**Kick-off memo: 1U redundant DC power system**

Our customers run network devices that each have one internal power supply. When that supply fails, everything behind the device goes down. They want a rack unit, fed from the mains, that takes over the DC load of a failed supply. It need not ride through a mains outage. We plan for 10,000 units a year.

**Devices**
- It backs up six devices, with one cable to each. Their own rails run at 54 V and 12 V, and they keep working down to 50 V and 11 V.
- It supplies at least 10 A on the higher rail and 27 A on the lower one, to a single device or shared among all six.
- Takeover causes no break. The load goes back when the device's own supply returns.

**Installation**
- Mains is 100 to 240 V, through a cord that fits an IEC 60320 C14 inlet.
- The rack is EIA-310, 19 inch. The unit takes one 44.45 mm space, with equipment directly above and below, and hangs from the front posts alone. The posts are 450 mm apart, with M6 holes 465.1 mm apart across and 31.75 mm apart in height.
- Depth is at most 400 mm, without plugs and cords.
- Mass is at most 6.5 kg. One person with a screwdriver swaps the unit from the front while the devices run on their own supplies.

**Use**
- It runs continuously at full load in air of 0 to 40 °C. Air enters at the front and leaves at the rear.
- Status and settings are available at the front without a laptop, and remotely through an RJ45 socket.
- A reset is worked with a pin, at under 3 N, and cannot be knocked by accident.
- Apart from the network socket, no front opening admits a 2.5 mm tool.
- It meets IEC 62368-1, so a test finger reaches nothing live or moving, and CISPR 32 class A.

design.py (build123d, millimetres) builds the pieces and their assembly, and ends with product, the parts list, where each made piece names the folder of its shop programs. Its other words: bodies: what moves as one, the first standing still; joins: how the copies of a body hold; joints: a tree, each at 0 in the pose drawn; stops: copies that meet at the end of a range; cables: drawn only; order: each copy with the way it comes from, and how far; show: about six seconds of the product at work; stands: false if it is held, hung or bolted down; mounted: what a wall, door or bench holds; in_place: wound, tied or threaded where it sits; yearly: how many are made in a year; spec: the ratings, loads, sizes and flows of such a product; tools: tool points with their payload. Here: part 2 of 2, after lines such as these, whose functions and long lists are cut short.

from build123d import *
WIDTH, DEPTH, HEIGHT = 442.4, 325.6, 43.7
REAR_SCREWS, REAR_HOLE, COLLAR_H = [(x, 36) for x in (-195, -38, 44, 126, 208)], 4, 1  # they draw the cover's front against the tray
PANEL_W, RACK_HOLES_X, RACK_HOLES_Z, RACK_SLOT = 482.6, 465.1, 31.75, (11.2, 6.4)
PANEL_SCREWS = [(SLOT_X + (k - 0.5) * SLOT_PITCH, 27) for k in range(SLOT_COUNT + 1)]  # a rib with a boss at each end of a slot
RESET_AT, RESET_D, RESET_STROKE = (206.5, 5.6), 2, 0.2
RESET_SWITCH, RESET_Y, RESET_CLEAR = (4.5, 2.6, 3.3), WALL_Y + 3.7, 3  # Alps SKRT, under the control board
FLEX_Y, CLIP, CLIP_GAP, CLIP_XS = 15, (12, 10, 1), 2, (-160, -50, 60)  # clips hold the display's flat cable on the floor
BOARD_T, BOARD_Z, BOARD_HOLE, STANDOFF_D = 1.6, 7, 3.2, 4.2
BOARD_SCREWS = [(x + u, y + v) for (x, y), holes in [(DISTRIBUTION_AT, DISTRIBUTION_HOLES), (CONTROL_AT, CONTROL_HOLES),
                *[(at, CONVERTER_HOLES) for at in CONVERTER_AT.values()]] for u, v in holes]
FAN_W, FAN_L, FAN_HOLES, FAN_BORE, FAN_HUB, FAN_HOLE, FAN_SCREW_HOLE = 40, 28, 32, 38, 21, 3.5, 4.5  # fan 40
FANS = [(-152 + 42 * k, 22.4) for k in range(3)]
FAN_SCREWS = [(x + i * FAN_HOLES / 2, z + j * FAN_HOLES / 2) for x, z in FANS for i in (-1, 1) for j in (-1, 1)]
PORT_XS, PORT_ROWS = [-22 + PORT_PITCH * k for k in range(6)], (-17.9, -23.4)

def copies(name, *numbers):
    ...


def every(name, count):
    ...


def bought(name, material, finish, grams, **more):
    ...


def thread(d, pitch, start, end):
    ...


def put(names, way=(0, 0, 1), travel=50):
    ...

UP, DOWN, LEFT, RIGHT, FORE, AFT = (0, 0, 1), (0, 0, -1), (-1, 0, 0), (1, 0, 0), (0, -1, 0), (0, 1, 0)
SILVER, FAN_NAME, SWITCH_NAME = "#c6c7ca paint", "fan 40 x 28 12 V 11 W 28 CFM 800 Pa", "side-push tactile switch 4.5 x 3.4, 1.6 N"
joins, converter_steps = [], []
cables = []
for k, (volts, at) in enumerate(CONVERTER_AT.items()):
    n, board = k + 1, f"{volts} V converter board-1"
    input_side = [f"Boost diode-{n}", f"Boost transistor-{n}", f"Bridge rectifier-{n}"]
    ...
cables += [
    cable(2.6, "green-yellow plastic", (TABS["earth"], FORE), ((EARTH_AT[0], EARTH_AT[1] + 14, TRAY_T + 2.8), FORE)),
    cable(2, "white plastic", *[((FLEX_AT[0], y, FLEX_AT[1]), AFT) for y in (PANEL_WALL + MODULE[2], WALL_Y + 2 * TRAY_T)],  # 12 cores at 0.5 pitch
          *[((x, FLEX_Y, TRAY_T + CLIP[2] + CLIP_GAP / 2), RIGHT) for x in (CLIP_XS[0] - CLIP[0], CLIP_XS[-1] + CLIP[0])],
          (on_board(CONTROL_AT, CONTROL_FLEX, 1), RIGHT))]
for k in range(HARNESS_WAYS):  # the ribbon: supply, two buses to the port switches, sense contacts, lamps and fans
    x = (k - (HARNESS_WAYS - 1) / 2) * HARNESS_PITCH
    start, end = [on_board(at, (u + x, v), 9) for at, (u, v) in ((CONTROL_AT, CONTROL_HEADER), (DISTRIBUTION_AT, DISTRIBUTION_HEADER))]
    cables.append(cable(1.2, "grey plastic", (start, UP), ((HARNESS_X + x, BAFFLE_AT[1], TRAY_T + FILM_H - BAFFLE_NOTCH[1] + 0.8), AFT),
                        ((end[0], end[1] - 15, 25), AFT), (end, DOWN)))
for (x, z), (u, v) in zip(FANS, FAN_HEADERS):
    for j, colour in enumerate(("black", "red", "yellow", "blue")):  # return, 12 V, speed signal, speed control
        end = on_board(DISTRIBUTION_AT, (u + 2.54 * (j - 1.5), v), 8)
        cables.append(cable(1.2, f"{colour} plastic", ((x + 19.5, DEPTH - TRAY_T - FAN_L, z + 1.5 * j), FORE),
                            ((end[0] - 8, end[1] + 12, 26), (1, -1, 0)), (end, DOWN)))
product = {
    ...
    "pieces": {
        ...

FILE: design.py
        "Mains inlet": bought("IEC 60320 C14 snap-in inlet 250 V 10 A (15 A by UL and CSA)", "PA6 V0", "black plastic", 10),
        "Cord retainer": bought("push-mount cord retainer with releasable strap, for a 4.8 hole", "PA6 V0", "black plastic", 2),
        "Fan": bought(FAN_NAME, "PBT-GF30 V0", "black plastic", 38),
        "Fan rotor": bought(FAN_NAME, "PBT-GF30 V0", "black plastic", 15),

        # Losses are those of the 54 V converter on 100 V mains
        "Bridge rectifier": bought("bridge rectifier GBU15K 800 V 15 A, loss 12 W", "bakelite", "black plastic", 4),
        "Boost transistor": bought("MOSFET 600 V 99 mR, insulated TO-247, loss 10 W", "bakelite", "black plastic", 6),
        "Half-bridge transistor": bought("MOSFET 600 V 99 mR with fast body diode, insulated TO-247, loss 3 W", "bakelite", "black plastic", 6),
        "Boost diode": bought("SiC diode 650 V 10 A, insulated TO-247, loss 3 W", "bakelite", "black plastic", 6),
        "54 V rectifier": bought("Schottky pair 200 V 30 A, insulated TO-247, loss 5 W", "bakelite", "black plastic", 6),
        "12 V rectifier": bought("Schottky pair 45 V 60 A, insulated TO-247, loss 7 W", "bakelite", "black plastic", 6),
        "Boost choke": bought("boost choke PQ32/25, 200 uH, 13 A peak", "copper", "yellow plastic", 85),
        "54 V transformer": bought("resonant transformer PQ40/28, 26 : 7 + 7 turns, 150 uH, leakage 37 uH, reinforced insulation", "copper", "yellow plastic", 170),
        "12 V transformer": bought("resonant transformer PQ40/28, 32 : 2 + 2 turns, 260 uH, leakage 65 uH, reinforced insulation", "copper", "yellow plastic", 170),
        "Bulk capacitor": bought("electrolytic capacitor 180 uF 450 V 105 C, 25 x 30", "aluminium 1050-H14", "#16325c plastic", 24),
        # All machine screws have a thread-locking patch
        "Cover screw": bought("undercut countersunk screw M3x5, cross recess", "cold-heading steel C10C", "nickel", 0.3,
                              threads=[thread(3, 0.5, [0, 0, -0.7], [0, 0, -5])]),
        "Ear screw": bought("small-head countersunk screw M4x6, cross recess", "cold-heading steel C10C", "nickel", 0.7,
                            threads=[thread(4, 0.7, [0, 0, -1.5], [0, 0, -6])]),
        "Cover nut": {"bought": "CLINCH M3"},
        "Ear nut": {"bought": "CLINCH M4"},
        "Standoff": {"bought": f"STANDOFF M3x{BOARD_Z}"},
        "Board screw": {"bought": "ISO7045 M3x5"},
        "Panel screw": {"bought": "TAPPING 2.9x6.5"},
        "Rear screw": {"bought": "ISO7045 M3x5"},
        "Sink screw": {"bought": "ISO7045 M3x8"},
        "Semiconductor screw": {"bought": "ISO7045 M3x10"},
        "Fan screw": {"bought": "TAPPING 4.2x9.5"},
        "Earth stud": {"bought": "STUD M4x12"},
        "Earth nut": {"bought": "ISO10511 M4"},
        "Toothed washer": bought("toothed lock washer DIN 6798 A4.3", "spring steel", "zinc steel", 0.2),
        "Cable tie": bought("cable tie 2.5 x 100", "PA6 V0", "white plastic", 0.2),
        "Cable clip": bought("self-adhesive flat cable clip 12 x 13", "PA6 V0", "white plastic", 0.4),
        "Earth lug": bought("ring terminal M4 for 1.5 mm2", "copper", "tin", 1),
    },
    "bodies": {"case": ["Tray-1"], "button": ["Reset button-1"], **{f"rotor {k}": [f"Fan rotor-{k}"] for k in (1, 2, 3)}},
    "joins": joins + [
        *[[part, "Tray-1", "press"] for part in every("Standoff", len(BOARD_SCREWS)) + ["Earth stud-1"]],
        *[[nut, "Tray-1", "press"] for nut in every("Cover nut", 4) + every("Ear nut", 8)], ["Roof film-1", "Cover-1", "glue"],
        *[[port, "Distribution board-1", "solder"] for port in every("DC port", len(PORT_XS))],
        ["Jack shield-1", "Control board-1", "solder"], ["Network jack-1", "Control board-1", "solder"],
        ["Reset switch-1", "Control board-1", "solder"], ["Mains inlet-1", "Tray-1", "snap"], ["Air baffle-1", "Tray-1", "glue"],
        ["Cord retainer-1", "Tray-1", "snap"], *[[part, "Tray-1", "glue"] for part in every("Cable clip", len(CLIP_XS)) + ["Port mask-1"]],
        *[["Touchscreen-1", part, "glue"] for part in ("Front panel-1", "Light guide-1", "Display pad-1")]],  # acrylic tape, clear at the light guide
    "joints": [
        {"name": "reset", "type": "slide", "on": "case", "moves": "button", "at": [RESET_AT[0], RESET_Y, RESET_AT[1]],
         "axis": AFT, "range": [0, RESET_STROKE]},
        *[{"name": f"fan {k}", "type": "hinge", "on": "case", "moves": f"rotor {k}", "at": [x, DEPTH - FAN_L / 2, z], "axis": AFT}
          for k, (x, z) in enumerate(FANS, 1)]],
    "stops": [{"joint": "reset", "at": RESET_STROKE, "between": ["Reset button-1", "Reset switch-1"]}],
    "cables": cables,
    "order": [
        # Nuts, standoffs and stud are pressed into the folded tray
        put(["Tray-1"]), put(copies("Cover nut", 1, 2) + copies("Ear nut", 1, 2, 3, 4), RIGHT, 10),
        put(copies("Cover nut", 3, 4) + copies("Ear nut", 5, 6, 7, 8), LEFT, 10),
        put(every("Standoff", len(BOARD_SCREWS)) + ["Earth stud-1"], DOWN, 20),
        put(["Mains inlet-1", "Cord retainer-1"], AFT), put(["Toothed washer-1"]), put(["Earth lug-1"]), put(["Earth nut-1"]),
        {"group": "display", "steps": [put(["Touchscreen-1"]), put(["Light guide-1"], FORE, 10), put(["Display pad-1"], AFT, 10)]},
        {"group": "front", "steps": [put(["Front panel-1"]), put(["@display"], AFT, 20)]},
        put(["@front"], FORE, 20), put(every("Panel screw", len(PANEL_SCREWS)), AFT, 20),
        {"group": "distribution", "steps": [put(["Distribution board-1"]), put(every("DC port", len(PORT_XS))), put(["Port mask-1"], AFT, 20)]},
        {"put": ["@distribution"], "path": [[0, -8.5, 0], [0, 0, 50]]},
        {"group": "control", "steps": [put(["Control board-1"]), put(["Network jack-1", "Jack shield-1", *every("Link LED", 2)]),
                                       put(["Reset switch-1", "Reset button-1"], DOWN, 10)]},
        # The control board and the clips go in under the ledge
        {"put": ["@control"], "path": [[0, 12, 0], [0, 0, 6], [0, 7, 0], [0, 0, 50]]},
        {"put": every("Cable clip", len(CLIP_XS)), "path": [[0, 0, 8], [0, 10, 0], [0, 0, 50]]},
        put(every("Insulator", 2)), put(["Air baffle-1"]),
        *converter_steps, put(every("Board screw", len(BOARD_SCREWS))),
        *[put([f"Fan-{k}", f"Fan rotor-{k}"]) for k in (1, 2, 3)], put(every("Fan screw", len(FAN_SCREWS)), AFT, 20),
        {"put": every("Cable tie", 2), "in_place": "tied"}, {"group": "cover", "steps": [put(["Cover-1"]), put(["Roof film-1"], DOWN)]},
        put(["@cover"]), put(every("Rear screw", len(REAR_SCREWS)), AFT, 20),
        put(copies("Cover screw", 1, 2), LEFT, 20), put(copies("Cover screw", 3, 4), RIGHT, 20),
        put(["Ear-1"], LEFT, 20), put(copies("Ear screw", 1, 2, 3, 4), LEFT, 30),
        put(["Ear-2"], RIGHT, 20), put(copies("Ear screw", 5, 6, 7, 8), RIGHT, 30)],
    "show": [{"light": True, "seconds": 1}, {"move": {f"fan {k}": 1440 for k in (1, 2, 3)}, "seconds": 4, "steady": True},
             {"move": {"reset": RESET_STROKE}, "seconds": 0.5}, {"move": {"reset": 0}, "seconds": 0.5}],
    "stands": False,
    "mounted": ["Ear-1", "Ear-2"],

    "spec": {
        "size": [PANEL_W, None, HEIGHT], "grams": 5590, "volts": 230, "watts": 995,  # it takes 100 to 240 V
        "mates": [["Ear-1", "rack 19 1U"], ["Mains inlet-1", "C14"], ["Network jack-1", "RJ45 jack"], ["Tray-1", "fan 40 seat"]],
        "swap": {"pull": FORE, "grip": "Ear-2", "tools": True},
        "air": {"in": FORE, "watts": 105, "rise": 15}},
}
